Hand-over note: visit to a teleoperation and simulator training group

The group teaches operators to grasp things that exist only on a screen or at a remote robot. It needs a force feedback hand exoskeleton for the right hand: worn on the back of the hand, it reads the fingers and stops them when they meet a virtual object. Their own workshop will build and repair about 50 a year.

What they need:
- **Hand:** palm about 75 mm across and 28 mm thick, index finger 92 mm long. At the end segments the index finger is 13 mm thick, the other fingers and the thumb 16 mm. The root of the thumb is 22 mm.
- **Sensing:** eleven motions, namely sideways and bending for each finger and three for the thumb.
- **Feedback:** thumb and index finger only. On/off is enough. A stopped fingertip must bear 8 N, and the stop must act within 0.1 s of the command.
- **Freedom:** when not stopped, every finger moves freely from a flat hand to a fist.
- **Safety:** nothing may ever drive a finger under power. If the radio link drops, the fingers must come free.
- **Mass:** under 200 g on the hand, everything included. Operators complain about heavy gloves.
- **Running time:** 4 hours on a charge, from the micro-USB leads they already have.
- **Link:** no cable to the computer. Their host speaks Bluetooth serial, and a separate 2.4 GHz link must reach a later left-hand unit.
- **Wearing:** on and off with the other hand alone.
- **Repair:** a damaged finger assembly must be exchangeable with hand tools.
- **Place:** dry rooms, normal indoor temperatures.

Cost matters moderately. This is a middle-priced training tool, and at 50 a year they won't pay for anything that only makes sense in thousands. Processes and suppliers are open.

---

**1. A linkage over each finger, held only at the fingertip**

Hinges beside the knuckles would have to line up with every wearer's joints, need room between the fingers, and want a stop at each joint. Tendons pulled by motors could drive a finger, which the brief forbids. So each digit gets a linkage that arches over it and touches it only at the end segment; the thumb's also rests on the thumb's root.

- The four sideways pivots stand 17 mm apart in a base on the back of the hand. The plain fingers' housings are 13.5 mm wide, which leaves 3.5 mm between them.
- The index linkage has a rear pivot 22 mm out, a case with 64 mm between its pivots, a front pivot, and a bent bar with legs of 48.5 and 45 mm. The thumb's bar has legs of 42 and 32 mm.
- Middle, ring and little fingers carry only friction. They get light rods of 52, 49 and 38 mm and outer rods of one pattern.

**2. What 8 N asks of the pivots**

- Front index pivot: the cap's pin is 71.7 mm away, so 8 × 0.0717 = 0.57 N m.
- Rear index pivot: the distance changes with the grasp. I design for 94 mm, or 0.75 N m. Section 9 shows where this falls short.

**3. A toothed lock that the motor only switches**

A 3.7 g servo stalls at 0.059 N m, a thirteenth of what is needed, and a motor strong enough could move the finger. A friction disc of 6 mm radius with a coefficient of 0.2 would need 0.75 / (0.006 × 0.2) = 625 N of clamping. The servo gives about 0.059 / 0.004 = 15 N at the slider in mid-stroke, where its slanting 6 mm crank has an arm of about 4 mm. A pawl in a toothed wheel needs only to be moved.

- One servo works both locks of a digit. A wire pushes the front slider, and a 12-tooth pinion between two racks moves the rear slider the other way. A second servo would add mass and length.
- The horn turns 35 degrees, which moves the sliders 2.2 mm in 35 / 500 = 0.07 s. The rear pawl is properly in after 2.1 mm, so the horn's end point is set on each unit.
- Each pawl has its own spring, so one that lands on a tooth tip doesn't hold back the other. Two springs at 1.5 N make 3 N, against 0.020 / 0.0048 = 4.2 N from the servo's continuous rating at the end of the stroke.

**4. Teeth that stay in**

- The rear wheel has 40 teeth and holds only against closing. The front wheel has 24 square teeth and holds both ways, because a fingertip force can turn that pivot either way.
- The rear tooth carries 0.75 / 0.006 / cos 25° = 138 N. Wheels and pawls are therefore hardened stainless steel 420, 3 mm wide.
- The loaded flanks are arcs centred 0.2 mm beside the pawl's pivot. The load draws the rear pawl in with 138 × 0.2 = 28 N mm, so holding needs no friction. The price is that the servo can't free a heavily pressed lock.
- The pawl's pin sits in 3.3 mm of nylon on each side: 138 / (2 × 6.6) = 10 MPa. None of this reaches the servo.
- Each wheel fits its axle with 0.02 mm of play, so the axle takes the thrust. Three spring pins at 3.5 mm radius take the torque, 71 N each, or 12 MPa in the fork's cheeks.

**5. Nylon bars sized by their moment**

Sintered PA12 needs no tools at this volume. I allow about 18 MPa for repeated load.

- The index's bent bar is 6 × 6 mm at the root: 8 N × 58 mm / 35 mm³ = 13 MPa. The 4 × 4.3 mm section that is enough at the cap would see 38 MPa there, so the bar tapers.
- The inside corners have fillets of 1 and 2 mm, since a crack would start there. A notch factor of about 1.5 at the smaller one still makes 13 × 1.5 = 20 MPa, so the root must be thicker. So must the thumb's, 6 × 5 mm, where 8 N × 40 mm / 25 mm³ also gives 13 MPa.
- The index's sideways shaft takes the fingertip's moment across its axis, with a lever of up to 94 + 23 = 117 mm, or 0.94 N m. A 6 mm seat in a hub 8.4 mm long gives 940 / (6 × 8.4² / 6) = 13 MPa. The plain fingers' 3.5 mm seat in a 7 mm hub would give 33 MPa.

**6. The thumb's two free axes**

The thumb rotates at its root and rolls about its link. Locks there would mean more servos. Instead both axes stand square to the locked pivots while the unit isn't rolled, so the locks' moment passes through link and bracket into the base.

The bracket has a 6 × 8 mm tenon, 16 mm long. A peg beside it takes most of the thumb's twist, which would otherwise turn the tenon in its play and prise on the single screw.

**7. Eleven angles without lost motion**

Each sensed pivot has a hollow potentiometer with a 4 mm D bore. The shaft's flat is 0.04 mm proud, a light push fit. Bearings on both sides of the fingers' hubs, and a 14 mm journal at the thumb's roll, keep side load off the sensors. Four sensors sit on the main board and seven on small carriers. The front pivots have none, so the host estimates them.

**8. Power, leads and straps**

- A 0.8 Ah cell at an average of 0.2 A gives 4 h. Two stalled servos take 5 W, about 1.9 A from a low cell, below its 3 A cut-off.
- The main board is to carry both radios, the charger and the converters. A small upright board takes the servo plugs.
- Without the cell, locks that are set would stay set. A 0.33 F capacitor under the main board therefore feeds controller and servos for one withdrawal. At 1.2 A for 0.1 s it loses 1.2 × 0.1 / 0.33 = 0.36 V; its diode and inner resistance take about 0.5 V, which leaves 4.1 V of the 5 V. It charges at 0.1 A in 0.33 × 5 / 0.1 = 17 s, and the controller is to set no lock before that.
- Leads arch away from the pivots with slack for the full range. The servo's lead runs in a channel that the case lid shuts.
- Caps fit end segments of 13 and 16 mm, and a saddle fits the thumb's root. All straps close by hook and loop.

**Making**

- Base, cover, housings, links, bars, cases, caps and sliders: PA12, sintered. Bearings are reamed, and D holes and racks broached, because printed surfaces are too rough for these fits.
- Eleven shafts: stainless 303, turned, flats milled.
- Wheels: turned, hobbed, hardened. Pawls: milled, hardened.
- Pinions: acetal, turned and hobbed.
- Wire links and springs: stainless wire, bent and coiled.
- Straps and foam pad: laser-cut.
- Nine circuit boards: FR4.
- Bought: servos, potentiometers, cell, capacitor, slide switch, connectors, pins, screws.

**Assembly and service**

1. Fit each wheel in its bar, then axle and key pins. Grease the teeth.
2. Lay sliders, pawls, springs, pinion, bars and servo in the deep case half. Close it, then fit sensor, cover, slider head and wire.
3. Build the three plain chains. Pin a cap to each of the five chains and thread its strap.
4. Lay cell and finger chains in the base, press in the sideways shafts, lower the main board over them, drop in the switch's slider, screw on the cover, then plug in the servo board and screw it down.
5. Join the thumb unit to its link and bracket. Push the bracket home and fit its screw.
6. Plug in the leads, stick on the pad, thread the palm strap, and calibrate on a flat hand and a fist.

To exchange a finger, unplug the leads, take off servo board, cover and main board, peel the pad and push the shaft up from below. The thumb comes off with its bracket, by one screw under the pad.

**9. Check against the brief**

- **Hand sizes:** widths met by caps for 13 and 16 mm, a saddle for 22 mm and 76 mm between the base's wings for the 75 mm palm; the strap adjusts to its thickness.
- **Eleven motions:** met, with a potentiometer for each.
- **8 N:** met by calculation in a grasp. Missed where the linkage opens out and the cap's pin is more than 94 mm from the rear pivot: at the index's full stretch of 132 mm, 0.75 N m allows 5.7 N in the worst direction, and at the thumb's it is 6.8 N. The rear locks and all that carries them must be sized for 8 × 0.132 = 1.06 N m, the index's sideways shaft for 8 × 0.155 = 1.24 N m and the thumb's root for 8 × 0.178 = 1.42 N m, which may add mass. Missed too with the thumb's unit rolled: at 12 degrees the force has a lever of about 23 mm (estimate) on the free rotation, which only the wearer's thumb resists. Does the buyer need 8 N there too? It would take a third servo and lock, on the rotation, with a stronger converter and a larger cell, and the mass would have to be worked out again. Fatigue is to be tested once the bent bars' roots are thicker.
- **0.1 s:** 0.07 s for the servo's stroke. The whole chain with radio is to be tested. A finger also runs on by up to a tooth: at the index tip that is 15 mm from the rear wheel, 21 mm at full stretch, and 19 mm from the front. Only 0.03 s is left for that, for the radio and for the servo's next pulse, which can be 0.02 s away at the usual 50 Hz; a faster pulse must be worked out. The two wheels' shares can add up, so even without those waits a finger below about (21 + 19) / 0.03 = 1300 mm/s can stop too late. Does the buyer accept this, or must finer locks be worked out?
- **Flat hand to fist:** flat hand not shown, as the model has no knuckles; the pivots' angles must be worked out for it with the 92 mm index. A tight fist is missed, as the caps stop at a loose one. The caps' slots, rods and bars must be laid out again for it, and the rear locks sized for the levers that result.
- **No powered motion:** met: the two servos only shift pawls, and no motor turns a finger's pivot.
- **Free when the link drops:** partly missed. The controller is to withdraw the locks, by a program that is still to be written, but one pressed with more than about 5 N (estimate) stays in until the finger eases. If the cell itself fails or is switched off, the capacitor feeds one withdrawal, which is to be tested at its 4.1 V. A lock that is still pressed when the capacitor is empty stays set, so a finger must be able to pull its saddle off the hinge (below).
- **Under 200 g:** met on an estimate of 167 g as drawn. The main board's chips, snap-off saddles, stronger rear locks, new rods and bars and any larger cell must stay within the other 33 g; to be weighed.
- **4 h:** not yet shown. The cell lasts just 4 h at an assumed average of 0.2 A, with no reserve; the current must be measured and the running time tested. Above 0.8 × 0.8 / 4 = 0.16 A, a cell aged to 80 % falls short and a larger one is needed.
- **Micro-USB and both radios:** planned on the main board, which is drawn without them; they must be laid out, and the radios' range is to be tested.
- **One-handed wearing:** seven hook-and-loop closures; to be tested.
- **Hand-tool repair:** met, with screwdriver and pin punch; the adhesive pad may have to be replaced each time.
- **Dry rooms:** met; there are no seals. Indoor temperatures: met, within the usual 0 to 45 °C for charging such a cell.
- **Cost:** not costed; to be worked out before release. No piece needs a mould.

Weak spots: there is no overload clutch, and a squeeze from about 20 N in the worst direction may break the bracket's joint or a rear fork. The thumb's tip may give about 7 mm at 8 N. Both are estimates to be tested. Broken nylon can cut, so the saddles of index and thumb must snap off their hinges above 8 N and well before a break, whichever way the finger pulls; to be tested too.

**Open points, not yet in the model that follows**

- Holding up release: snap-off saddles, freeing under load, 8 N at full stretch, the bent bars' roots, flat hand, tight fist, the main board's layout, the controller's program, costing.
- For the buyer: rolled thumb, late stop.

design.py (build123d, millimetres) builds the pieces and their assembly, and ends with product, the parts list, where each made piece names the folder of its shop programs. Its other words: bodies: what moves as one, the first standing still; joins: how the copies of a body hold; joints: a tree, each at 0 in the pose drawn; stops: copies that meet at the end of a range; loops: pins that close a linkage; couples: gears, screws, belts and cables; followers: pushed along until they touch; springs: their two ends; cables: drawn only; order: each copy with the way it comes from, and how far; show: about six seconds of the product at work; stands: false if it is held, hung or bolted down; mounted: what a wall, door or bench holds; yearly: how many are made in a year; spec: the ratings, loads, sizes and flows of such a product; drives: what moves each axis; tools: tool points with their payload. Part 1 of 3:

FILE: design.py
"""Force-feedback hand exoskeleton, right hand.

Hand frame: X across the hand toward the little finger, Y toward the fingertips, Z out of the back of the hand.
Every link has its own frame: x along its pivot, y along the link, z away from the hand.
"""

import math
from collections import namedtuple

from build123d import *


ADD, CUT = Mode.ADD, Mode.SUBTRACT
LOW = (Align.CENTER, Align.CENTER, Align.MIN)

# ---- Fits and fasteners
PLAY = 0.2  # beside printed hubs and sliders
ROOM = 0.15  # round boards and bought parts
LEAD_IN = 0.3
SCREW_D, PILOT_D, CLEAR_D, HEAD_D = 1.6, 1.25, 1.8, 3.4  # thread-forming screws
SHORT_SCREW, MID_SCREW, LONG_SCREW = 6, 10, 14
PIN_D, PIN_L, PIN_TIGHT, PIN_CLOSE, PIN_FREE = 2, 8, 1.95, 2.05, 2.1  # ISO 8745 grooved pins of elbows and caps, ISO 2338 pins in the locks, which are shut in
AXLE_D, AXLE_L, AXLE_TIGHT, AXLE_FREE = 3, 12, 2.95, 3.1  # ISO 2338 pins of the front pivots, shut in
SPRING_PIN_WALL, SPRING_PIN_SLOT, SPRING_PIN_GRIP = 0.4, 0.3, 0.04  # ISO 8752 pins that key the wheels without play

# ---- Axes: (as worn, lowest, highest) in degrees against the link before; the ranges go from a flat hand to a loose fist
SPREAD = {"index": (13, -10, 20), "middle": (4, -15, 15), "ring": (-13, -20, 10), "little": (-22, -28, 2), "thumb": (0, -30, 30)}
BEND = {"index": (16, -75, 55), "middle": (19, -85, 65), "ring": (8, -85, 65), "little": (5, -85, 65), "thumb": (-5, -75, 45)}
ELBOW = {"index": (-68, -100, 10), "middle": (-65, -115, 15), "ring": (-54, -115, 15), "little": (-66, -115, 15), "thumb": (-85, -105, 0)}
CAP = {"index": (117, -10, 140), "middle": (96, -10, 130), "ring": (96, -10, 130), "little": (100, -10, 130), "thumb": (158, 40, 175)}
# The thumb's link swings about its z, and its unit rolls about the link's length: both stand square to the locked pivots, so neither gives way to a pinch.
THUMB_TURN = (0, -45, 25)
FINGERS, PLAIN, BRAKED = ("index", "middle", "ring", "little"), ("middle", "ring", "little"), ("index", "thumb")
DIGITS = (*FINGERS, "thumb")
HAND_HEIGHT, HAND_LEAN = 104.4, 16

# ---- Shafts of the sensed pivots
Steps = namedtuple("Steps", "bore journal seat flat stub_bore")  # the hub's seat passes through the journal's bore without touching it
LIGHT, STOUT = Steps(4.05, 4, 3.5, 1.47, 3), Steps(6.5, 6.44, 6, 2.75, 5.5)  # a stout shaft takes a lock's moment across its axis, with 14 MPa in its hub
STEPS = {"spread": LIGHT, "bend": LIGHT, "brake": LIGHT, "index": STOUT, "thumb": STOUT}
STUB_PLAY, SHAFT_TIGHT, SHAFT_TAPER = 0.08, 0.08, 0.7
STUB_L = {"spread": 3, "bend": 2.4, "brake": 3.4, "index": 2.3, "thumb": 3.4}
SHANK_L = {"spread": 17.3, "bend": 8.4, "brake": 12.4, "index": 18, "thumb": 14.5}
ROLL_BORE, ROLL_D, ROLL_L, ROLL_STEP, ROLL_PIN_BACK = 5, 4.94, 14, 0.5, 10.5  # the roll shaft's journal, and its stop pin
ROLL_HOLE, ROLL_HUB_Y = 3.8, (3.5, 12.5)  # its seat in the thumb's rear bar
END_SLOT_W, END_SLOT_DEPTH = 1, 0.6

# ---- Sensor: hollow-shaft potentiometer, 11 mm size with a 4 mm D bore, on its carrier board
POT_R, POT_H, POT_TAB_L, POT_TAB_W, POT_ROTOR_D, POT_BORE, POT_FLAT = 5.5, 2.1, 6.5, 5.6, 6.4, 4, 1.5
POT_GRIP = 0.04  # a shaft's flat stands this much higher than its rotor's: a light push fit, without lost motion
POT_PAD_X, POT_PAD_PITCH, SHAFT_HOLE_D = 6.2, 2, 4.6
CARRIER_T, CARRIER_L, CARRIER_BACK = 0.8, 17.4, (4, 1.6)  # back edge from the axis: at the sensor, at the tail
CARRIER_SCREW_AT, CARRIER_BOSS_D, CLAMP_GAP = (16.2, 2.6), 3.3, 0.15  # the tail forks round the boss of its lid's screw; the lid's rim stands off, so that the screw clamps the board
SOCKET_AT = (10.8, 4.8)  # middle of the socket's mouth on the carrier
SOCKET_L, SOCKET_H, SOCKET_PITCH, SOCKET_WALL = 4.25, 2.9, 1, 0.5  # JST SH
PLUG_NOSE, PLUG_BACK, PLUG_GRIP = 3, 2, 0.03
PAD_H, LID_T, LID_SINK = 0.5, 1.8, 1
BEARING_WALL, THUMB_WALL = 1.6, 3  # between sensor and hub: of the plain fingers, and of the thumb's root, which bears the lock's moment

# ---- Base
BASE_W, BASE_L, BASE_H, BASE_R = 70, 35, 20.5, 1  # the underside lies on the hand
WALL, FRONT_WALL, FLOOR, COVER_T = 1.6, 0.9, 2.8, 1.2
SPREAD_PITCH, SPREAD_Y, SPREAD_Z = 17, -6.5, -13.9
SPREAD_X = {d: BASE_W / 2 + (k - 1.5) * SPREAD_PITCH for k, d in enumerate(FINGERS)}
BOARD_Z, BOARD_T = -5.3, 1  # underside of the main board
WELL_Y = -12.6  # front of the cell's well
COVER_SCREWS = [(BASE_W / 2 - SPREAD_PITCH, SPREAD_Y), (BASE_W / 2 + SPREAD_PITCH, SPREAD_Y), (64.4, -29)]
BOSS_D, COVER_SINK = 4.8, 1.4
WINDOW_W, WINDOW_L, WINDOW_Y, WINDOW_SHIFT = 9.5, 4, -12.8, 0.5
OPENING_X, OPENING_Y = (10, 50), -25.5
LAMP_AT, LAMP_D = (55, -30), 2.4
SEAM_YS, SEAM_W, SEAM_DEPTH = (SPREAD_Y, -19), 0.6, 0.3
PANEL_X, PANEL_L = (12, 45.5), 3.5  # a shallow recess ahead of the rear seam
NICK_AT, NICK, DIMPLE_AT, DIMPLE_D, NICK_DEPTH = (-11, -7.3), (1.2, 4), (-20.5, -9.7), 1, 0.6  # in the thumb's side
WING = [(0, -15), (-5.5, -21), (-5.5, -26), (-3, -26), (-3, -22), (1.5, -BASE_H), (3, -BASE_H), (3, -15)]  # the far wing is its mirror
WING_T, WING_L, WING_CORNER, WING_BAR = 2.5, 26.5, 3, (-4.25, -26)
PILLAR_X, PILLAR_Z, CELL_STOP_Z, CELL_LEAD_WAY = 9, -9, -10.2, (-27.3, -22.3)  # the cell lies between these; the pillar takes the thumb bracket's tenon
TENON_AT, TENON_W, TENON_H, TENON_L, TENON_SCREW_AT, TENON_SINK = (4.8, -14.2), 6, 8, 16, (5.6, -22.5), 1.4
PEG_AT, PEG_W, PEG_H = (12, -11.7), 4, 3  # beside the tenon, in the rear wall: it takes the thumb's twist off the screw
SIDE_SOCKET_Y, REAR_SOCKET_X, SOCKET_INSET = -26.5, 25.5, 2.5
USB_Y, USB_WINDOW = -18, (11, 7)  # USB micro-B plug body
SWITCH_AT, SWITCH, SWITCH_KNOB, SWITCH_TRAVEL, SWITCH_WINDOW = (66.3, -6.5), (2.6, 6.7, 1.4), (1.5, 1.3, 0.8), 1.5, 5
THUMBPIECE, THUMBPIECE_RIBS, SLIDE_FLANGE = (1.3, 7, 4), 4, (1, 8)  # the switch's slider, outside and inside the wall
CELL, CELL_AT = (52, 20, 8), (35.5, -22.9)  # 802050 pouch cell with its protection board and thermistor
CELL_SOCKET_AT, CELL_SOCKET, CELL_PITCH = (54, -24.8), (4.5, 5.4, 1.4), 1.2  # Molex Pico-EZmate
CAPACITOR, CAPACITOR_AT = (21, 14, 2.5), (24, -20.7)  # under the main board, clear of the cell: it withdraws the locks when the cell is gone
FOAM_T, FOAM_INSET, FOAM_R = 2, 2.5, 3

# ---- Servo board, standing in the cover's opening, with 2.54 mm headers
PITCH, POST_W, POST_HOLE, POST_L, POST_TAIL, POST_RISE = 2.54, 0.64, 1, 6, 1.6, 4
RISER_X, RISER_Z, RISER_Y = (12, 41), (-1.6, 8.4), -28.5
INDEX_HEADER_AT, THUMB_HEADER_AT, TEST_HEADER_AT, LINK_HEADER_AT = (16.5, 5.7), (23, 4.1), (26.8, 5.4), (34.4, 3.2)
RISER_SCREW_AT, RISER_LUG_W, RISER_LUG_L, RISER_GRIP = (14.2, 1.6), 4.4, 6, 1.2  # the cover holds the board by a screw at one end and a slot at the other
LINK_SOCKET_H, LINK_POST_L = 3.5, 3
SERVO_PLUG_L, LATCH_WINDOW, LATCH_Z = 14, (1.4, 0.3, 3), 10.5

# ---- Swivels and plain fingers
HUB_R, HUB_T, STOUT_HUB_R, STOUT_HUB_T = 4, 7, 5, 8.4
ARM_W, ARM_T, ARM_L = 7, 5.2, 22
HOUSING_W, HOUSING_H, HOUSING_R, HOUSING_FRONT, HOUSING_RISE = 13.5, 19, 6.6, (5.2, 2.7), 7.9
HOUSING_GROOVES, GROOVE_PITCH = 6, 1.4  # across the top
ROD_X, ROD_T, ROD_CHAMFER, ROD_HUB_R = 2.2, 3.5, 0.6, 4
ROD_L = {"middle": 52, "ring": 49, "little": 38}
OUTER_LEGS, OUTER_BEND = (18, 39), -60
ELBOW_DROP, EAR_R, EYE_R, EYE_W = 3, 3.3, 2.3, 4

# ---- Caps and straps
SADDLE_R = {"index": 6.5, "finger": 8, "thumb": 8, "root": 11}
SADDLE_T, SADDLE_SKIN, SADDLE_L, SADDLE_ANGLE, SADDLE_EDGE, CAP_RISE, CAP_SHIFT = 3.2, 0.9, 10, 62, 0.5, 3, -1
STRAP_T, STRAP_W, STRAP_GAP, STRAP_FLAT = 1, 5.5, 0.05, 1.2
STRAP_LAP, FINGER_LAP, FINGER_TAIL = 175, 110, [1.2, (75, 3), 3.5]
PALM_W, PALM_T, PALM_Y, PALM_Z, PALM_R = 11, 1, -17.3, -51.5, 11
HOOK_TAB_L = (8, 14)  # the palm strap's hook tab, up the hand's edge and under the palm

# ---- Brake unit
CASE_L, CASE_W, CASE_R, CASE_EDGE, CASE_SKIN = 64, 16, 6.5, 1.2, 1.3
ROOF_Y, FLOOR_Y = 6.3, 7.5  # from each pivot
BULGE_T, BULGE_Y, BULGE_END, BULGE_TIP = 3.5, 13.4, 25.6, 0.9
CASE_CARRIER_X, CASE_BOSS_L = -9.6, 3.5
CASE_SCREWS = [(*CARRIER_SCREW_AT, 4.8), (50.7, -2.7, 4.4)]  # y, z, x of the head's seat
LUG_R, LUG_H, REAR_GROOVE, FRONT_GROOVE = (3.3, 5.1), 1.9, (85, 275), (-130, 40)  # end stops on both faces of each fork
FORK_W, FORK_R, FORK_SLOT, FORK_DEPTH, FORK_FLARE = 6, 5.5, 3.1, 6.5, (7, 10)  # the end of each bar, which holds its wheel
REAR_ARM_W, REAR_KNEE = 8, 8.5
CREST_W, CREST_TOP = 4, 10  # the rib on the index's rear bar, from its knee to its fork
BAR_LEGS, BAR_BEND = {"index": (48.5, 45), "thumb": (42, 32)}, {"index": -80, "thumb": -90}
BAR_T, BAR_CHAMFER, BAR_ROOT_L, BAR_STEP, BAR_END_L = 4.3, 0.4, 18.5, 1.4, 18  # the slim end at the cap; the step under the root
BAR_SECTIONS = {"index": ((6, 6), (5.5, 5.5)), "thumb": ((6, 5), (5, 5))}
STEP_FILLET, KNEE_FILLET = 1, 2  # in the two inside corners, where a crack would start in the nylon
BAR_RISE = {"index": 5.1, "thumb": 0}

# ---- Locks. Each has a hardened wheel and a pawl with a spring of its own, so that neither lock waits for the other
ENDS, LOCK_T = ("rear", "front"), 3
# Module, teeth, pressure angle, shift, backlash, tip radius. The rear lock is a one-way ratchet of 9 degrees; the front one has square teeth and holds both ways.
WHEELS = {"rear": (0.3, 40, 25, 0, 0, 6.3), "front": (0.5, 24, 14.5, 0, 0.1, 6)}
WHEEL_FIT = 0.02  # each wheel slides closely on its axle, which takes the pawl's thrust off the key pins
WHEEL_BORE = {"rear": LIGHT.seat + WHEEL_FIT, "front": AXLE_D + WHEEL_FIT}
KEY_PINS, KEY_PIN_R, KEY_PIN_ANGLE = 3, 3.5, {"rear": -15, "front": 65}
KEY_PIN_PITCH = {"rear": -60, "front": 120}  # the rear pins all lie under the axle, and leave whole the fork's upper side, which the load stretches
# From each wheel's axis, along the case and toward the side of the pawl's pivot: the pivot, and the back of the tail
PAWL_AT, PAWL_BACK = (7.8, 2.9), {"rear": 10.8, "front": 9.8}
PAWL_R, PAWL_TURN, PAWL_FILLET, PAWL_PIN_L = {"rear": 1.7, "front": 2}, {"rear": 19, "front": 10}, 0.8, 10
# The tooth, which the wheel pushes: reach and direction of its loaded flank from the pivot, width of its tip, length of that flank, radius of the throat behind it
PAWL_TOOTH = {"rear": (3, 249.5, 0.35, 0.8, 0.8), "front": (4, 247.5, 0.35, 1.2, 1)}
# The front pawl's claw, which the wheel pulls when it turns the other way; tooth and claw span two of its teeth. Reach, direction, tip and flank as above, and the angle between its flanks
PAWL_CLAW, CLAW_BEVEL, CLAW_UNDER = (6.35, 250, 0.45, 1.3, 17), (0.12, 0.25), -3.85  # its bevel clears the root's fillet, and its underside the slider's hook
# Each loaded flank is an arc whose centre lies beside the pivot. A negative lead puts it on the side where the load draws the seated pawl in, however slippery the teeth are.
PAWL_LEAD = -0.2
TAIL_T, TAIL_END, TAIL_RELIEF = {"rear": 1.2, "front": 0.8}, {"rear": -4.4, "front": -4.8}, (0.2, 0.3)
HOOK, HOOK_H = 1.2, {"rear": 2, "front": 1}
SPRING_D, SPRING_WIRE, SPRING_COILS, SPRING_FREE, SPRING_L, SPRING_SEAT = 2.5, 0.25, 7, 7, 5.5, 1.5  # 0.65 N as fitted, 1.5 N with the pawl on a tooth's tip
SPRING_Z, STIRRUP_TOP, PAD_EDGE = {"rear": -3.75, "front": -1.25}, {"rear": -1.3, "front": 0}, 5.9
MODULE, PINION_TEETH, PINION_SHIFT, BACKLASH, PINION_Y, PINION_PIN_L = 0.5, 12, 0.3, 0.05, 43, 12
RACK_GAPS, RACK_END, PINION_PAD_L = 5, 4.2, 7.4
# The front pawl is home after 1.2; the rear one then meets its wheel, and is 0.3 deep after 2.1. The rest is for the play of wire and racks.
# On the way back the rear pawl is clear before the front one stirs, so the servo draws only one of them under load.
STROKE, RETREAT = 2.3, 0.2

SERVO_Y, SERVO_Z, SERVO_L, SERVO_W, SERVO_NOSE = 34, 10.6, 20, 8.5, 5
SERVO_DOWN, SERVO_UP, SERVO_TOWER, SERVO_LUGS, SERVO_HOLES, SERVO_LUG_W, SERVO_LUG_T = 13, 5, 6.8, 27.6, 23.6, 6, 1
SERVO_RIBS, SERVO_RIB_PITCH, SERVO_RIB = 5, 1.3, (0.2, 0.6, 3)
SPLINE_D, HORN_TOP, HORN_T, HORN_R, HORN_L, HORN_TIP = 3.9, 9.7, 1.5, 2.9, 10.5, 1.5
HORN_ANGLE, HORN_RANGE, CRANK = 30, (-4, 35), 6
LINK_D, LINK_R, LINK_HOLE, LINK_LAND, LINK_SLOPE, LINK_TOE, LINK_HEEL = 1.2, 1.2, 1.3, 0.4, 75, 1, 0.3
LINK_AT = (1, 46.6)  # the wire points at the middle of the slider's guide
HEAD_W, HEAD_Y, HEAD_WEDGE, HEAD_SCREW_Y, HEAD_TOP = 6, (43.6, 48.3), (11, 9.4), 50, 8.8
KEY_W, KEY_L, KEY_H, TAB_TOP = 4, 4, 1, 9.6  # the head's seat on the slider, and its bridge for the wire
LEAD_STUB, LEAD_RISE = (2.8, 0.6, 1), 2.8  # the servo's flat lead leaves the middle of its rear face, this far above its bottom
LEAD_WAY_W, LEAD_WAY_T, LEAD_BEND_Y, LEAD_BEND_R, LEAD_MOUTH = 3.4, 1.2, 16, 2.5, (1, 2.5)  # its way under the rear case screw and up through the roof, open toward the lid

# ---- Thumb root
THUMB_ROOT, THUMB_SKEW, THUMB_ROLL, THUMB_DROOP, BRACKET_LEAN = (4, -50.5, -11.5), 35, -10, -58, -10
FLANGE_X, FLANGE_Z, FLANGE_T, WEB_X, WEB_L = (1, 16), (-19, -9), 3, (1.5, 13), 11
GUSSET_W, GUSSET_H = 8.5, 6  # on the web, beside the window of the sensor's socket
BARREL_D, BARREL_L, YOKE_L, YOKE_T = 8.5, 7, 11, 3  # the bracket's outer bearing, and the yoke that ties it to the sensor's housing
THUMB_L, THUMB_LIFT, THUMB_KINK, THUMB_Z, THUMB_FLARE, THUMB_NECK = 45, 2, -7, (-7.5, 6.5), (7.6, 13), 7
ROLL_HOUSING_L, ROLL_LEAN, ROLL_GROOVES, ROLL_DIMPLE = 8, 30, 5, (16.5, 2.5)  # the link's head, which holds the roll sensor; its outer edge is ribbed
ROOT_SADDLE_AT, ROOT_SADDLE_TURN, ROOT_SADDLE_ANGLE, ROOT_STEM = (7, 44, -22), (0, -30, 20), 35, 7

# ---- Sizes that follow
SLOT_X, LOCK_X = FORK_W / 2 + PLAY, LOCK_T / 2 + PLAY
CHANNEL_Z = CASE_R - CASE_SKIN
SLIDER_Z = CHANNEL_Z - PLAY
PINION_R = MODULE * PINION_TEETH / 2
RACK_LINE = PINION_R + PINION_SHIFT * MODULE
RACK_TIP = RACK_LINE - MODULE
POT_DEPTH = CARRIER_T + POT_H + ROOM  # from a carrier's underside to the bearing
LID_FACE, SEAT_FACE = -PAD_H, CLAMP_GAP - PAD_H  # the lid's face and the housing's, from the carrier's underside
SENSOR_FLAT = POT_FLAT + POT_GRIP
SPREAD_KIND = {d: "index" if d in BRAKED else "spread" for d in FINGERS}
HUB_L = {"spread": HUB_T, "bend": ROD_T, "brake": FORK_W, "index": STOUT_HUB_T, "thumb": STOUT_HUB_T}
BEARING_L = {"bend": BEARING_WALL, "brake": -CASE_CARRIER_X - POT_DEPTH - SLOT_X, "thumb": THUMB_WALL,
             **{kind: BOARD_Z - POT_H - ROOM - SPREAD_Z - HUB_L[kind] / 2 - PLAY for kind in SPREAD_KIND.values()}}
SEAT_DEPTH = {kind: POT_DEPTH + length + PLAY + HUB_L[kind] / 2 for kind, length in BEARING_L.items()}  # from a carrier's underside to the middle of the hub
ROLL_CARRIER_Y = ROLL_HUB_Y[0] - 2 * PLAY - LID_T + LID_FACE
ROLL_MOUTH_Y, ROLL_SEAT_D, ROLL_KEY_Y = ROLL_CARRIER_Y - POT_DEPTH, ROLL_HOLE + SHAFT_TIGHT, sum(ROLL_HUB_Y) / 2
LEAD_Z = SERVO_Z - SERVO_DOWN + LEAD_RISE
BOARD_TOP = BOARD_Z + BOARD_T
SERVO_MID = SERVO_Y + SERVO_NOSE - SERVO_L / 2
SERVO_SCREW_YS = (SERVO_MID - SERVO_HOLES / 2, SERVO_MID + SERVO_HOLES / 2)
CRANK_AT = (CRANK * math.sin(math.radians(HORN_ANGLE)), SERVO_Y - CRANK * math.cos(math.radians(HORN_ANGLE)))
WINDOW_SOCKET_X = {d: SPREAD_X[d] + WINDOW_SHIFT * (-1) ** k for k, d in enumerate(FINGERS)}
LINK_SOCKET_Y = RISER_Y - BOARD_T - PITCH / 2
CAP_KIND = {"index": "index", "middle": "finger", "ring": "finger", "little": "finger", "thumb": "thumb"}

# ---- Planes of the sensor carriers: origin on the pivot, x along the tail, z toward the bearing
HOUSING_SEAT = Plane(origin=(-SEAT_DEPTH["bend"], 0, 0), x_dir=(0, 0, 1), z_dir=(1, 0, 0))
BRACKET_SEAT = Plane(origin=(0, 0, -SEAT_DEPTH["thumb"]), x_dir=(0, -1, 0), z_dir=(0, 0, 1))
CASE_SEAT = Plane.YZ.offset(CASE_CARRIER_X)
THUMB_HEAD = Pos(0, THUMB_L, THUMB_LIFT) * Rot(0, 0, THUMB_KINK)
THUMB_SEAT = Plane(THUMB_HEAD * Rot(0, -ROLL_LEAN, 0) * Plane.XZ.offset(-ROLL_CARRIER_Y).location)
LOCK = {"rear": Pos(), "front": Pos(0, CASE_L, 0) * Rot(180, 0, 0)}  # the front lock is the rear one's layout upside down
HOUSING_PIVOT = Pos(ROD_X, ARM_L, HOUSING_RISE)
BRACKET_PIVOT = Pos(*THUMB_ROOT) * Rot(0, 0, 90 + THUMB_SKEW) * Rot(0, THUMB_ROLL, 0) * Rot(THUMB_DROOP, 0, 0)
BRACKET_HOUSING = BRACKET_PIVOT * Rot(0, 0, BRACKET_LEAN)
ROOT_SADDLE = Pos(*ROOT_SADDLE_AT) * Rot(*ROOT_SADDLE_TURN)
RISER = Plane(origin=(0, RISER_Y, 0), x_dir=(1, 0, 0), z_dir=(0, -1, 0))
X, Y, Z = Vector(1, 0, 0), Vector(0, 1, 0), Vector(0, 0, 1)


# ---------------------------------------------------------------- Features that several pieces share


def polar(r, angle):
    return Vector(r * math.cos(math.radians(angle)), r * math.sin(math.radians(angle)))


def about(middle, size):
    return middle - size / 2, middle + size / 2


def side(x):
    return Plane.YZ.offset(x)


def block(xs, ys, zs, mode=ADD):
    with Locations([tuple(sum(span) / 2 for span in (xs, ys, zs))]):
        Box(*(abs(b - a) for a, b in (xs, ys, zs)), mode=mode)


def round_bar(at, along, d, length, mode=ADD):
    with Locations(Plane(origin=at, z_dir=along).location):
        Cylinder(d / 2, length, align=LOW, mode=mode)


def prism(plane, points, depth, mode=ADD):
    with BuildSketch(plane) as outline:
        Polygon(*points, align=None)
    extrude(outline.sketch, amount=depth, dir=plane.z_dir, mode=mode)


def bore(holes):
    """Holes (mouth, way, diameter, depth, kind). Bearings and press fits have a lead-in and are reamed after printing; screw pilots stay as printed."""
    for at, along, d, depth, kind in holes:
        with Locations(Plane(origin=at, z_dir=along).location):
            Cylinder(d / 2, depth, align=LOW, mode=CUT)
            if kind != "pilot":
                Cone(d / 2 + LEAD_IN, d / 2, LEAD_IN, align=LOW, mode=CUT)


def d_hole(plane, kind):
    """Press fit for a shaft's flatted seat; the flat faces the plane's x."""
    seat, depth = STEPS[kind].seat, HUB_L[kind]
    with BuildSketch(plane) as hole:
        Circle((seat - SHAFT_TIGHT) / 2)
        with Locations((STEPS[kind].flat, 0)):
            Rectangle(seat, seat, align=(Align.MIN, Align.CENTER), mode=CUT)
    extrude(hole.sketch, amount=depth / 2, both=True, mode=CUT)
    with Locations(*[plane * Rot(turn, 0, 0) * Pos(0, 0, depth / 2 - LEAD_IN) for turn in (0, 180)]):
        Cone(seat / 2 + 0.1 - LEAD_IN, seat / 2 + 0.1, LEAD_IN, align=LOW, mode=CUT)


def swing_room(plane, hub_r, bar_t, low, high, width, reach=12):
    """The slot in which a hub turns; the bar meets its ends at the angles low and high, and the hub goes in midway between them."""
    first, last = polar(bar_t / 2, low - 90), polar(bar_t / 2, high + 90)
    fan = [polar(reach * 1.2, low + (high - low) * k / 4) for k in range(5)]
    with BuildSketch(plane) as room:
        Circle(hub_r + PLAY)
        Rectangle(reach, 2 * (hub_r + ROOM), rotation=(low + high) / 2, align=(Align.MIN, Align.CENTER))
        Polygon(first, first + polar(reach, low), *fan, last + polar(reach, high), last, align=None)
    extrude(room.sketch, amount=width / 2, both=True, mode=CUT)


def sector(plane, radii, angles, depth, mode=ADD):
    marks = (angles[0], sum(angles) / 2, angles[1])
    with BuildSketch(plane) as face:
        with BuildLine():
            for r in radii:
                ThreePointArc(*(polar(r, a) for a in marks))
            for a in angles:
                Line(*(polar(r, a) for r in radii))
        make_face()
    return extrude(face.sketch, amount=depth, dir=plane.z_dir, mode=mode)


def leg_end(legs, bend):
    return Vector(legs[0], 0) + polar(legs[1], bend)


def chamfered_bar(points, width, depth, edge):
    """A bar with chamfered edges through points (y, z); it starts along y."""
    with BuildLine() as path:
        Polyline(*[(0, p[0], p[1]) for p in map(tuple, points)])
    with BuildSketch(Plane.XZ) as section:
        Rectangle(width, depth)
        chamfer(section.vertices(), edge)
    sweep(section.sketch, path.line, transition=Transition.RIGHT)


def keyhole(plane, radius, length, back):
    """The outline of a carrier board, and of what encloses it."""
    with BuildSketch(plane) as outline:
        Circle(radius)
        Polygon((0, -back[0]), (length, -back[1]), (length, radius), (0, radius), align=None)
    return outline.sketch


def carrier_outline(plane, grow):
    return keyhole(plane, POT_R + grow, CARRIER_L + grow, [b + grow for b in CARRIER_BACK])


def housing_outline(plane):
    return keyhole(plane, HOUSING_R, HOUSING_H, HOUSING_FRONT)


def socket_width(ways):
    return (ways + 2) * SOCKET_PITCH


def pot_room(plane):
    with BuildSketch(plane) as room:
        Circle(POT_R + ROOM)
        Rectangle(POT_PAD_X + 1.3, POT_TAB_W + 2 * ROOM, align=(Align.MIN, Align.CENTER))
    extrude(room.sketch, amount=POT_H + ROOM, dir=plane.z_dir, mode=CUT)


def socket_window(plane, depth):
    left, right = about(SOCKET_AT[0], socket_width(3) + 4 * ROOM)
    prism(plane, [(left, -1), (right, -1), (right, HOUSING_R + 1), (left, HOUSING_R + 1)], depth, CUT)


def sensor_seat(seat):
    """Pockets for a carrier board with its sensor and socket, and the boss in the fork of its tail."""
    extrude(carrier_outline(seat.offset(SEAT_FACE), ROOM), amount=CARRIER_T - SEAT_FACE, dir=seat.z_dir, mode=CUT)
    round_bar(seat.from_local_coords((*CARRIER_SCREW_AT, CLAMP_GAP)), seat.z_dir, CARRIER_BOSS_D, CARRIER_T - CLAMP_GAP)
    pot_room(seat.offset(CARRIER_T))
    socket_window(seat.offset(SEAT_FACE), CARRIER_T - SEAT_FACE + SOCKET_H + ROOM)


def lid_pilot(seat):
    return seat.from_local_coords((*CARRIER_SCREW_AT, SEAT_FACE)), seat.z_dir, PILOT_D, SHORT_SCREW, "pilot"


def seat_holes(seat, kind):
    """The two bearings of a sensed pivot, in line, and the pilot for the lid's screw."""
    return [
        (seat.from_local_coords((0, 0, POT_DEPTH)), seat.z_dir, STEPS[kind].bore, BEARING_L[kind] + 1, "ream"),
        (seat.from_local_coords((0, 0, SEAT_DEPTH[kind] + HUB_L[kind] / 2 + PLAY)), seat.z_dir, STEPS[kind].stub_bore, STUB_L[kind] + 1, "ream"),
        lid_pilot(seat),
    ]


def fork_holes(y, z):
    return [(Vector(PIN_L / 2, y, z), -X, PIN_TIGHT, PIN_L, "press")]


def eye_holes(at):
    return [(Vector(EYE_W / 2, at.X, at.Y), -X, PIN_FREE, EYE_W, "ream")]


def walk(start, heading, steps):
    """Start, middle and end, each as (point, heading), of the straights (length) and bends (angle, radius) of a path."""
    at, out = Vector(*start), []
    for step in steps:
        if isinstance(step, tuple):
            turn = math.copysign(90, step[0])
            centre = at + polar(step[1], heading + turn)
            marks = [(centre + polar(step[1], heading - turn + step[0] * f), heading + step[0] * f) for f in (0, 0.5, 1)]
        else:
            marks = [(at + polar(step * f, heading), heading) for f in (0, 0.5, 1)]
        out.append(marks)
        at, heading = marks[-1]
    return out


def band(path, thickness, width):
    with BuildPart() as strap:
        with BuildSketch(Plane.XZ):
            with BuildLine():
                legs = walk(*path)
                for marks in legs:
                    for turn in (90, -90):
                        a, b, c = (p + polar(thickness / 2, h + turn) for p, h in marks)
                        Line(a, c) if marks[0][1] == marks[2][1] else ThreePointArc(a, b, c)
                for p, h in (legs[0][0], legs[-1][2]):
                    Line(p + polar(thickness / 2, h + 90), p + polar(thickness / 2, h - 90))
            make_face()
        extrude(amount=width / 2, both=True)
    return strap.part


# ---------------------------------------------------------------- Base


def base_holes():
    swivels = [(SPREAD_X[digit], kind) for digit, kind in SPREAD_KIND.items()]
    stubs = [(Vector(x, SPREAD_Y, SPREAD_Z - HUB_L[kind] / 2 - PLAY), -Z, STEPS[kind].stub_bore, STUB_L[kind] + 1, "ream") for x, kind in swivels]
    shanks = [(Vector(x, SPREAD_Y, BOARD_Z - POT_H - ROOM), -Z, STEPS[kind].bore, BEARING_L[kind] + 1, "ream") for x, kind in swivels]
    return shanks + stubs + [(Vector(x, y, BOARD_Z), -Z, PILOT_D, MID_SCREW + COVER_SINK + BOARD_Z + 0.8, "pilot") for x, y in COVER_SCREWS]


def pot_plane(digit):
    return Plane(origin=(SPREAD_X[digit], SPREAD_Y, BOARD_Z), x_dir=-Y, z_dir=-Z)


def make_base():
    inside_x, rear = (WALL, BASE_W - WALL), WALL - BASE_L
    with BuildPart() as base:
        block((0, BASE_W), (-BASE_L, 0), (-BASE_H, -COVER_T))
        fillet(base.edges().filter_by(Axis.Z).group_by(Axis.Y)[0], BASE_R)
        # Wings round both edges of the hand, slotted for the palm strap
        with BuildPart() as wing:
            prism(Plane.XZ, WING, WING_L)
            round_bar((WING_BAR[0], 0, WING_BAR[1]), -Y, WING_T, WING_L)
            tip = WING_BAR[1] - WING_T / 2
            for y, way in ((0, -1), (-WING_L, 1)):
                prism(side(WING[1][0]), [(y, tip), (y + way * WING_CORNER, tip), (y, tip + WING_CORNER)], WING_T, CUT)
            slot_y, bar_top = about(PALM_Y, PALM_W + 1), WING_BAR[1] + 0.5
            block(about(WING_BAR[0], WING_T + 2), slot_y, (bar_top, bar_top + WING_T / 2 + 2 * PALM_T + 0.3), CUT)
            round_bar((WING_BAR[0], slot_y[0], bar_top), Y, WING_T, PALM_W + 1)
            mirror(about=side(BASE_W / 2))
        # Rooms for the board and the cell, with what carries the board
        block(inside_x, (rear, -FRONT_WALL), (BOARD_Z, 0), CUT)
        block(inside_x, (rear, WELL_Y), (FLOOR - BASE_H, BOARD_Z), CUT)
        block((WALL, PILLAR_X), (rear, WELL_Y), (FLOOR - BASE_H, PILLAR_Z))
        block((WALL, PILLAR_X), (SIDE_SOCKET_Y + socket_width(6) / 2 + 1, WELL_Y), (PILLAR_Z, BOARD_Z))
        for ys in ((rear, CELL_LEAD_WAY[0]), (CELL_LEAD_WAY[1], WELL_Y)):
            block((2 * CELL_AT[0] - PILLAR_X, BASE_W - WALL), ys, (FLOOR - BASE_H, CELL_STOP_Z))
        block((WALL, PILLAR_X), (rear, rear + WALL), (PILLAR_Z, BOARD_Z))
        round_bar((*COVER_SCREWS[2], FLOOR - BASE_H), Z, BOSS_D, BASE_H - FLOOR + BOARD_Z)
        block((COVER_SCREWS[2][0], BASE_W - WALL), about(COVER_SCREWS[2][1], WALL), (FLOOR - BASE_H, BOARD_Z))
        # Mouths of the four swivels, each under its sensor
        for digit, x in SPREAD_X.items():
            pot_room(pot_plane(digit))
            hub_r, arm_w = (STOUT_HUB_R, REAR_ARM_W) if digit in BRAKED else (HUB_R, ARM_W)
            swing_room(Plane(origin=(x, SPREAD_Y, SPREAD_Z), x_dir=Y, z_dir=Z), hub_r, arm_w, *SPREAD[digit][1:], HUB_L[SPREAD_KIND[digit]] + 2 * PLAY)
        # Mortises for the thumb bracket, whose tenon lies on the floor of one and whose peg bears on the roof of the other
        block(about(TENON_AT[0], TENON_W + 2 * ROOM), (-BASE_L, TENON_L + 0.5 - BASE_L), about(TENON_AT[1] + ROOM, TENON_H + 2 * ROOM), CUT)
        block(about(PEG_AT[0], PEG_W + 2 * ROOM), (-BASE_L, rear), about(PEG_AT[1] - ROOM, PEG_H + 2 * ROOM), CUT)
        round_bar((*TENON_SCREW_AT, -BASE_H), Z, HEAD_D, TENON_SINK, CUT)
        round_bar((*TENON_SCREW_AT, -BASE_H), Z, CLEAR_D, BASE_H + TENON_AT[1], CUT)
        # Windows for the thumb's plugs; notches for the charging plug and the switch
        under = (BOARD_Z - SOCKET_H - 2 * ROOM, BOARD_Z + ROOM)
        block((0, WALL), about(SIDE_SOCKET_Y, socket_width(6) + 1), under, CUT)
        block(about(REAR_SOCKET_X, socket_width(3) + 1), (-BASE_L, rear), under, CUT)
        block((BASE_W - WALL, BASE_W), about(USB_Y, USB_WINDOW[0]), (BOARD_Z - 1.3 - USB_WINDOW[1] / 2, 0), CUT)
        block((BASE_W - WALL, BASE_W), about(SWITCH_AT[1], SWITCH_WINDOW), (BOARD_TOP, 0), CUT)
        # The cover's rear seam runs on down the thumb's side, between a nick and a dimple
        block((0, SEAM_DEPTH), about(SEAM_YS[1], SEAM_W), (WING[0][1], 0), CUT)
        block((0, NICK_DEPTH), about(NICK_AT[0], NICK[0]), about(NICK_AT[1], NICK[1]), CUT)
        round_bar((0, *DIMPLE_AT), X, DIMPLE_D, NICK_DEPTH, CUT)
        bore(base_holes())
    return base.part


def make_cover():
    with BuildPart() as cover:
        block((0, BASE_W), (-BASE_L, 0), (-COVER_T, 0))
        fillet(cover.edges().filter_by(Axis.Z).group_by(Axis.Y)[0], BASE_R)
        # Bosses and a corner post clamp the board; two lips set the cover between the walls
        for x, y in COVER_SCREWS:
            round_bar((x, y, -COVER_T), -Z, BOSS_D + 0.4, -BOARD_TOP - COVER_T)
        edge = WALL + ROOM
        block((edge, edge + 2), (edge - BASE_L, edge + 2 - BASE_L), (BOARD_TOP, -COVER_T))
        block((edge, edge + 1), (edge - BASE_L, -FRONT_WALL - ROOM), (-COVER_T - 1, -COVER_T))
        block((BASE_W - edge - 1, BASE_W - edge), (edge - BASE_L, USB_Y + USB_WINDOW[0] / 2), (-COVER_T - 1, -COVER_T))
        for x, y in COVER_SCREWS:
            round_bar((x, y, 0), -Z, HEAD_D, COVER_SINK, CUT)
            round_bar((x, y, 0), -Z, CLEAR_D, -BOARD_TOP, CUT)
        with BuildSketch():
            with Locations(*[(x, SPREAD_Y) for x in SPREAD_X.values()]):
                Circle(SHAFT_HOLE_D / 2)
            with Locations(*[(x, WINDOW_Y) for x in SPREAD_X.values()]):
                Rectangle(WINDOW_W, WINDOW_L)
            with Locations(LAMP_AT):
                Circle(LAMP_D / 2)
        extrude(amount=-COVER_T, mode=CUT)
        block(OPENING_X, (-BASE_L, OPENING_Y), (-COVER_T, 0), CUT)
        for y, xs in zip(SEAM_YS, ((0, BASE_W), (OPENING_X[0], BASE_W - OPENING_X[0]))):
            block(xs, about(y, SEAM_W), (-SEAM_DEPTH, 0), CUT)
        block(PANEL_X, (SEAM_YS[1], SEAM_YS[1] + PANEL_L), (-SEAM_DEPTH / 2, 0), CUT)
        # A lug and a slotted finger hold the servo board against the push and pull of its plugs
        (x, z), board_y = RISER_SCREW_AT, (RISER_Y - BOARD_T - ROOM, RISER_Y + ROOM)
        block(about(x, RISER_LUG_W), (RISER_Y, RISER_Y + RISER_LUG_L), (-COVER_T, z))
        round_bar((x, RISER_Y, z), Y, RISER_LUG_W, RISER_LUG_L)
        round_bar((x, RISER_Y, z), Y, PILOT_D, RISER_LUG_L, CUT)
        block((RISER_X[1] - RISER_GRIP, RISER_X[1] + 2), (board_y[0] - RISER_GRIP, OPENING_Y + 1), (-COVER_T, z))
        block((RISER_X[1] - RISER_GRIP, RISER_X[1] + ROOM), board_y, (-COVER_T, z), CUT)
    return cover.part


def make_switch_slider():
    """Origin on the switch. Its neck rides in the wall's notch, between a flange and the ribbed thumbpiece, and sits over the switch's knob"""
    y, height = -SWITCH_TRAVEL / 2, -BOARD_TOP - COVER_T - PLAY
    inside, outside = BASE_W - SWITCH_AT[0] - WALL - PLAY, BASE_W - SWITCH_AT[0] + PLAY
    face, tall = outside + THUMBPIECE[0], about(height / 2, THUMBPIECE[2])
    with BuildPart() as slider:
        block((outside, face), about(y, THUMBPIECE[1]), tall)
        for k in range(THUMBPIECE_RIBS):
            round_bar((face, y + (k + 0.5 - THUMBPIECE_RIBS / 2) * THUMBPIECE[1] / THUMBPIECE_RIBS, tall[0]), Z, 1, THUMBPIECE[2])
        block((inside, outside), about(y, SWITCH_WINDOW - SWITCH_TRAVEL - 2 * PLAY), (PLAY, height))
        block((inside - SLIDE_FLANGE[0], inside), about(y, SLIDE_FLANGE[1]), (SWITCH[2] + PLAY, height))
        block((inside, SWITCH[0] / 2 + SWITCH_KNOB[0] + PLAY), about(y, SWITCH_KNOB[1] + 0.1), (0, SWITCH[2]), CUT)
    return slider.part


def make_hand_pad():
    with BuildPart() as pad:
        with BuildSketch():
            RectangleRounded(BASE_W - 2 * FOAM_INSET, BASE_L - 2 * FOAM_INSET, FOAM_R)
        extrude(amount=FOAM_T)
    return pad.part


PALM_TOP, PALM_LAYER = WING_BAR[1] + 0.5, PALM_T + STRAP_GAP
PALM_FLANK, PALM_TURN_R = PALM_TOP - PALM_Z - PALM_T / 2 - PALM_R, (WING_T + PALM_T) / 2 + STRAP_GAP


def palm_knee(layers):
    """From a turn round a wing's bar back to so many layers beside the tape's other leg: the steps, and how far they drop."""
    angle, bend_r, neck, shift = 45, 2, 2, 2 * PALM_TURN_R - layers * PALM_LAYER
    slant = (shift - 2 * bend_r * (1 - math.cos(math.radians(angle)))) / math.sin(math.radians(angle))
    steps = [neck, (-angle, bend_r), slant, (angle, bend_r)]
    return steps, walk((0, 0), 90, steps)[-1][2][0].Y


def palm_path():
    """Loop tape round the palm, loops outward. At the thumb it is sewn round the wing's bar; the far end turns back over its bar and lies on its hook tab."""
    r, sewn = PALM_TURN_R, 6
    ((neck, *knee), drop), (far_knee, far_drop) = palm_knee(1), palm_knee(2)
    near = [sewn, *knee, neck, (180, r), PALM_FLANK, (90, PALM_R)]
    far = [(90, PALM_R), PALM_FLANK, (-180, r), *far_knee, PALM_FLANK - far_drop, (-90, PALM_R + 2 * PALM_LAYER), HOOK_TAB_L[1]]
    return (WING_BAR[0] - r + PALM_LAYER, PALM_TOP - drop - sewn), 90, [*near, BASE_W - 2 * WING_BAR[0] - 2 * PALM_R, *far]


def hook_tab_path():
    """Hook tape, sewn on the strap's free end with its hooks toward the loops of the standing part."""
    flank_x = BASE_W - WING_BAR[0] - PALM_TURN_R
    return (flank_x + PALM_LAYER, PALM_TOP - PALM_FLANK + HOOK_TAB_L[0]), 270, [HOOK_TAB_L[0], (-90, PALM_R + PALM_LAYER), HOOK_TAB_L[1]]


def make_palm_strap():
    return band(palm_path(), PALM_T, PALM_W)


def make_hook_tab():
    return band(hook_tab_path(), PALM_T, PALM_W)


def post_row(ways):
    return [(k - (ways - 1) / 2) * PITCH for k in range(ways)]


def make_main_board():
    with BuildPart() as board:
        with BuildSketch():
            edge = WALL + PLAY
            with Locations((edge, edge - BASE_L)):
                RectangleRounded(BASE_W - 2 * edge, BASE_L - edge - FRONT_WALL - PLAY, 0.5, align=Align.MIN)
            with Locations(*[(x, SPREAD_Y) for x in SPREAD_X.values()]):
                Circle(SHAFT_HOLE_D / 2, mode=CUT)
            with Locations(*COVER_SCREWS):
                Circle(CLEAR_D / 2, mode=CUT)
            with Locations(*[(LINK_HEADER_AT[0] + dx, LINK_SOCKET_Y) for dx in post_row(4)]):
                Circle(POST_HOLE / 2, mode=CUT)
        extrude(amount=BOARD_T)
    return board.part


def riser_posts():
    """Holes of the servo board's four headers."""
    row = lambda at, ways: [(at[0] + d, at[1]) for d in post_row(ways)]
    column = lambda at, ways: [(at[0], at[1] + d) for d in post_row(ways)]
    return {"index": row(INDEX_HEADER_AT, 3), "thumb": column(THUMB_HEADER_AT, 3), "test": column(TEST_HEADER_AT, 2), "link": row(LINK_HEADER_AT, 4)}


def make_servo_board():
    with BuildPart() as board:
        with BuildSketch():
            with Locations((RISER_X[0], RISER_Z[0])):
                RectangleRounded(RISER_X[1] - RISER_X[0], RISER_Z[1] - RISER_Z[0], 0.5, align=Align.MIN)
            with Locations(*[p for posts in riser_posts().values() for p in posts]):
                Circle(POST_HOLE / 2, mode=CUT)
            with Locations(RISER_SCREW_AT):
                Circle(CLEAR_D / 2, mode=CUT)
        extrude(amount=BOARD_T)
    return board.part


def make_sensor_board():
    with BuildPart() as board:
        extrude(carrier_outline(Plane.XY, 0), amount=CARRIER_T)
        round_bar((0, 0, 0), Z, SHAFT_HOLE_D, CARRIER_T, CUT)
        (x, y), notch = CARRIER_SCREW_AT, CARRIER_BOSS_D + 2 * ROOM
        round_bar((x, y, 0), Z, notch, CARRIER_T, CUT)
        block((x, CARRIER_L), about(y, notch), (0, CARRIER_T), CUT)
    return board.part

# ---------------------------------------------------------------- Shafts


def flatted_shaft(kind):
    """Stub below z = 0; above it the hub's seat, a shoulder, the round journal and the sensor's end, with both flats toward +x.

    The end tapers to below the flat, so that it finds the sensor's rotor; the slot turns the flat into line with its hub.
    """
    steps, stub, seat, length = STEPS[kind], STUB_L[kind], HUB_L[kind], SHANK_L[kind]
    r, journal_r, seat_r, stub_r = POT_BORE / 2, steps.journal / 2, steps.seat / 2, (steps.stub_bore - STUB_PLAY) / 2
    mouth = seat + PLAY + BEARING_L[kind]
    with BuildPart() as shaft:
        with BuildSketch(Plane.XZ):
            Polygon((0, length), (r - SHAFT_TAPER, length), (r, length - SHAFT_TAPER), (r, seat), (seat_r, seat), (seat_r, LEAD_IN), (stub_r, 0),
                    (stub_r, LEAD_IN - stub), (stub_r - LEAD_IN, -stub), (0, -stub), align=None)
        revolve(axis=Axis.Z)
        round_bar((0, 0, seat), Z, steps.journal, mouth - LEAD_IN - seat)
        for flat, zs in ((steps.flat, (0, seat)), (SENSOR_FLAT, (mouth, length))):
            block((flat, journal_r), about(0, steps.journal), zs, CUT)
        block(about(0, END_SLOT_W), about(0, POT_BORE), (length - END_SLOT_DEPTH, length), CUT)
    return shaft.part


def make_spread_shaft():
    return flatted_shaft("spread")


def make_bend_shaft():
    return flatted_shaft("bend")


def make_brake_shaft():
    return flatted_shaft("brake")


def make_index_shaft():
    return flatted_shaft("index")


def make_thumb_shaft():
    return flatted_shaft("thumb")


ROLL_SHAFT_Z = (-ROLL_STEP - ROLL_L, ROLL_HUB_Y[1] - ROLL_MOUTH_Y)


def roll_shaft_holes():
    """(mouth, way): for the key pin, across the seat's flat, and for the stop pin."""
    return [(Vector(LIGHT.flat, 0, ROLL_KEY_Y - ROLL_MOUTH_Y), -X), (Vector(0, -ROLL_D / 2, -ROLL_PIN_BACK), Y)]


def make_roll_shaft():
    """The journal lies below z = 0; above it the sensor's flat, and the thinner seat of the rear bar, over which the rotor slips. The flats face +x."""
    (low, high), r, journal_r, seat_r = ROLL_SHAFT_Z, POT_BORE / 2, ROLL_D / 2, ROLL_SEAT_D / 2
    with BuildPart() as shaft:
        with BuildSketch(Plane.XZ):
            Polygon((0, high), (seat_r - LEAD_IN, high), (seat_r, high - LEAD_IN), (seat_r, POT_DEPTH + LEAD_IN), (r, POT_DEPTH), (r, 0),
                    (journal_r, -ROLL_STEP), (journal_r, low + LEAD_IN), (journal_r - LEAD_IN, low), (0, low), align=None)
        revolve(axis=Axis.Z)
        for flat, start in ((SENSOR_FLAT, 0), (LIGHT.flat, POT_DEPTH)):
            block((flat, r), about(0, POT_BORE), (start, high), CUT)
        for mouth, way in roll_shaft_holes():
            round_bar(mouth, way, PIN_D, ROLL_D, CUT)
    return shaft.part


# ---------------------------------------------------------------- Plain fingers


def housing_holes():
    return seat_holes(Plane(HOUSING_PIVOT * HOUSING_SEAT.location), "bend")


def make_sensor_housing():
    seat = Plane(HOUSING_PIVOT * HOUSING_SEAT.location)
    with BuildPart() as housing:
        Cylinder(HUB_R, HUB_T)
        low, back = -ARM_T / 2, ARM_L - HOUSING_R
        prism(side(-ARM_W / 2), [(0, low), (ARM_L - 3, low), (ARM_L - 1, HOUSING_RISE), (back + 0.5, HOUSING_RISE), (back - 2, -low), (0, -low)], ARM_W)
        width = HOUSING_W - LID_T - CLAMP_GAP
        extrude(housing_outline(seat.offset(SEAT_FACE)), amount=width, dir=seat.z_dir)
        with BuildSketch(seat.offset(SEAT_FACE)):
            with Locations((HOUSING_H, (HOUSING_R - HOUSING_FRONT[1]) / 2)):
                with GridLocations(0, GROOVE_PITCH, 1, HOUSING_GROOVES):
                    Rectangle(2 * SEAM_DEPTH, SEAM_W)
        extrude(amount=width, mode=CUT)
        sensor_seat(seat)
        swing_room(Plane(HOUSING_PIVOT * Plane.YZ.location), ROD_HUB_R, ROD_T, *BEND["middle"][1:], ROD_T + 2 * PLAY, HOUSING_H)
        bore(housing_holes())
        d_hole(Plane.XY, "spread")
    return housing.part


def sensor_lid(shaft_room):
    """The pad enters the pocket and bears on the carrier."""
    face, outside = Plane.XY.offset(LID_FACE), LID_FACE - LID_T
    with BuildPart() as lid:
        extrude(housing_outline(face), amount=LID_T, dir=-Z)
        extrude(carrier_outline(face, 0), amount=PAD_H, dir=Z)
        round_bar((0, 0, 0), -Z, SHAFT_HOLE_D, shaft_room, CUT)
        round_bar((*CARRIER_SCREW_AT, outside), Z, HEAD_D, LID_SINK, CUT)
        round_bar((*CARRIER_SCREW_AT, outside), Z, CLEAR_D, LID_T + PAD_H, CUT)
    return lid.part


def make_housing_lid():
    return sensor_lid(PAD_H)


def make_thumb_lid():
    return sensor_lid(PAD_H + LID_T)


def upright_rod(digit):
    length = ROD_L[digit]
    with BuildPart() as rod:
        chamfered_bar([(0, 0), (length, 0)], ROD_T, ROD_T, ROD_CHAMFER)
        round_bar((-ROD_T / 2, 0, 0), X, 2 * ROD_HUB_R, ROD_T)
        with BuildSketch(Plane.YZ):
            with Locations((length, -ELBOW_DROP)):
                Circle(EAR_R)
            with Locations((length - EAR_R, -ELBOW_DROP)):
                Rectangle(EAR_R + 1.5, ELBOW_DROP + ROD_T / 2, align=Align.MIN)
        extrude(amount=PIN_L / 2, both=True)
        chamfer([e for e in rod.edges() if abs(e.center().Z - ROD_T / 2) < 0.01 and e.center().Y > length - 2 and e.length > 4], ROD_CHAMFER)
        swing_room(Plane(origin=(0, length, -ELBOW_DROP), x_dir=Y, z_dir=X), EYE_R, ROD_T, *ELBOW[digit][1:], EYE_W + 2 * PLAY, reach=EAR_R + 1)
        d_hole(Plane.YZ, "bend")
        bore(fork_holes(length, -ELBOW_DROP))
    return rod.part


def make_middle_rod():
    return upright_rod("middle")


def make_ring_rod():
    return upright_rod("ring")


def make_little_rod():
    return upright_rod("little")


def outer_rod_holes():
    return eye_holes(Vector(0, 0)) + eye_holes(leg_end(OUTER_LEGS, OUTER_BEND))


def make_outer_rod():
    end = leg_end(OUTER_LEGS, OUTER_BEND)
    with BuildPart() as rod:
        chamfered_bar([(0, 0), (OUTER_LEGS[0], 0), end], ROD_T, ROD_T, ROD_CHAMFER)
        for y, z in ((0, 0), (end.X, end.Y)):
            round_bar((-EYE_W / 2, y, z), X, 2 * EYE_R, EYE_W)
        bore(outer_rod_holes())
    return rod.part


# ---------------------------------------------------------------- Caps and straps


def ring_centre(kind):
    """The finger's axis, from the cap's pivot."""
    return Pos(0, CAP_SHIFT, -SADDLE_R[kind] - SADDLE_T - CAP_RISE)


def saddle_plane(place, length):
    return Plane(place * Plane.XZ.offset(-length / 2).location)


def saddle(place, radius, angle=SADDLE_ANGLE):
    arch = sector(saddle_plane(place, SADDLE_L), (radius, radius + SADDLE_T), about(90, 2 * angle), SADDLE_L)
    fillet(arch.edges(), SADDLE_EDGE)


def strap_tunnel(place, radius):
    width = STRAP_W + 4 * PLAY
    sector(saddle_plane(place, width), (radius + SADDLE_SKIN, radius + SADDLE_T - SADDLE_SKIN), (0, 180), width, CUT)


def finger_cap(digit, bar_t):
    kind = CAP_KIND[digit]
    with BuildPart() as cap:
        saddle(ring_centre(kind), SADDLE_R[kind])
        with BuildSketch(Plane.YZ):
            Circle(EAR_R)
            Rectangle(2 * EAR_R - 1, CAP_RISE + 2, align=(Align.CENTER, Align.MAX))
        extrude(amount=PIN_L / 2, both=True)
        strap_tunnel(ring_centre(kind), SADDLE_R[kind])
        swing_room(Plane.YZ, EYE_R, bar_t, 180 - CAP[digit][2], 180 - CAP[digit][1], EYE_W + 2 * PLAY, reach=SADDLE_L)
        bore(fork_holes(0, 0))
    return cap.part


def make_index_cap():
    return finger_cap("index", BAR_T)


def make_finger_cap():
    return finger_cap("middle", ROD_T)


def make_thumb_cap():
    return finger_cap("thumb", BAR_T)


def strap_path(kind):
    """Back-to-back tape, hooks outward: a loop through the saddle's tunnel whose ends lie face on back under the finger."""
    top, lap = SADDLE_R[kind] + SADDLE_T / 2, (STRAP_T + STRAP_GAP) / 2
    start = Vector(-lap, -STRAP_FLAT) + polar(top - lap, 180 + STRAP_LAP)
    end = [(-FINGER_LAP, top + lap), *FINGER_TAIL] if kind == "finger" else [(-STRAP_LAP, top + lap)]
    return (start.X, start.Y), 90 + STRAP_LAP, [(-STRAP_LAP, top - lap), STRAP_FLAT, (-180, top), STRAP_FLAT, *end]


def make_index_strap():
    return band(strap_path("index"), STRAP_T, STRAP_W)


def make_finger_strap():
    return band(strap_path("finger"), STRAP_T, STRAP_W)


def make_thumb_strap():
    return band(strap_path("thumb"), STRAP_T, STRAP_W)


def make_thumb_root_strap():
    return band(strap_path("root"), STRAP_T, STRAP_W)


# ---------------------------------------------------------------- Thumb root


def bracket_holes():
    pilot = (Vector(*TENON_SCREW_AT, TENON_AT[1] - TENON_H / 2), Z, PILOT_D, SHORT_SCREW, "pilot")
    return [*seat_holes(Plane(BRACKET_HOUSING * BRACKET_SEAT.location), "thumb"), pilot]


def make_thumb_bracket():
    seat = Plane(BRACKET_HOUSING * BRACKET_SEAT.location)
    face, gap = seat.offset(SEAT_FACE), STOUT_HUB_T / 2 + PLAY
    with BuildPart() as bracket:
        block(about(TENON_AT[0], TENON_W), (-BASE_L, TENON_L - BASE_L), about(TENON_AT[1], TENON_H))
        chamfer(bracket.faces().sort_by(Axis.Y)[-1].edges(), 2 * LEAD_IN)
        block(FLANGE_X, (-BASE_L - FLANGE_T, -BASE_L), FLANGE_Z)
        block(about(PEG_AT[0], PEG_W), (-BASE_L, WALL - BASE_L), about(PEG_AT[1], PEG_H))
        chamfer(bracket.faces().sort_by_distance((PEG_AT[0], WALL - BASE_L, PEG_AT[1]))[0].edges(), 2 * LEAD_IN)
        block(WEB_X, (-BASE_L - WEB_L, -BASE_L), (FLANGE_Z[0] + 1, FLANGE_Z[1]))
        prism(side(WEB_X[0]), [(-BASE_L, FLANGE_Z[1]), (-BASE_L - WEB_L, FLANGE_Z[1]), (-BASE_L - WEB_L, FLANGE_Z[1] + GUSSET_H)], GUSSET_W)
        # The rotation sensor lies on the base's side, in a housing with the outline of those of the plain fingers
        extrude(housing_outline(face), amount=SEAT_DEPTH["thumb"] - SEAT_FACE, dir=seat.z_dir)
        extrude(keyhole(face, HOUSING_R + ROOM, HOUSING_H + ROOM, [b + ROOM for b in HOUSING_FRONT]), amount=BASE_L, dir=-seat.z_dir, mode=CUT)
        # Round the hub the housing rises to half its height and stops the link; a yoke carries the outer bearing
        with Locations(BRACKET_PIVOT):
            block(about(0, HOUSING_H), (-2 * YOKE_L, -YOKE_L), (-gap, gap), CUT)
            block(about(0, BARREL_D), (-YOKE_L, 0), (-gap, gap + YOKE_T))
            round_bar((0, 0, gap), Z, BARREL_D, BARREL_L)
        sensor_seat(seat)
        swing_room(Plane(BRACKET_PIVOT * Rot(0, 0, 90)), STOUT_HUB_R, THUMB_NECK, *THUMB_TURN[1:], 2 * gap)
        bore(bracket_holes())
    return bracket.part


def thumb_link_holes():
    return [(THUMB_SEAT.from_local_coords((0, 0, POT_DEPTH)), THUMB_SEAT.z_dir, ROLL_BORE, 2 * PLAY - ROLL_SHAFT_Z[0], "ream"), lid_pilot(THUMB_SEAT)]
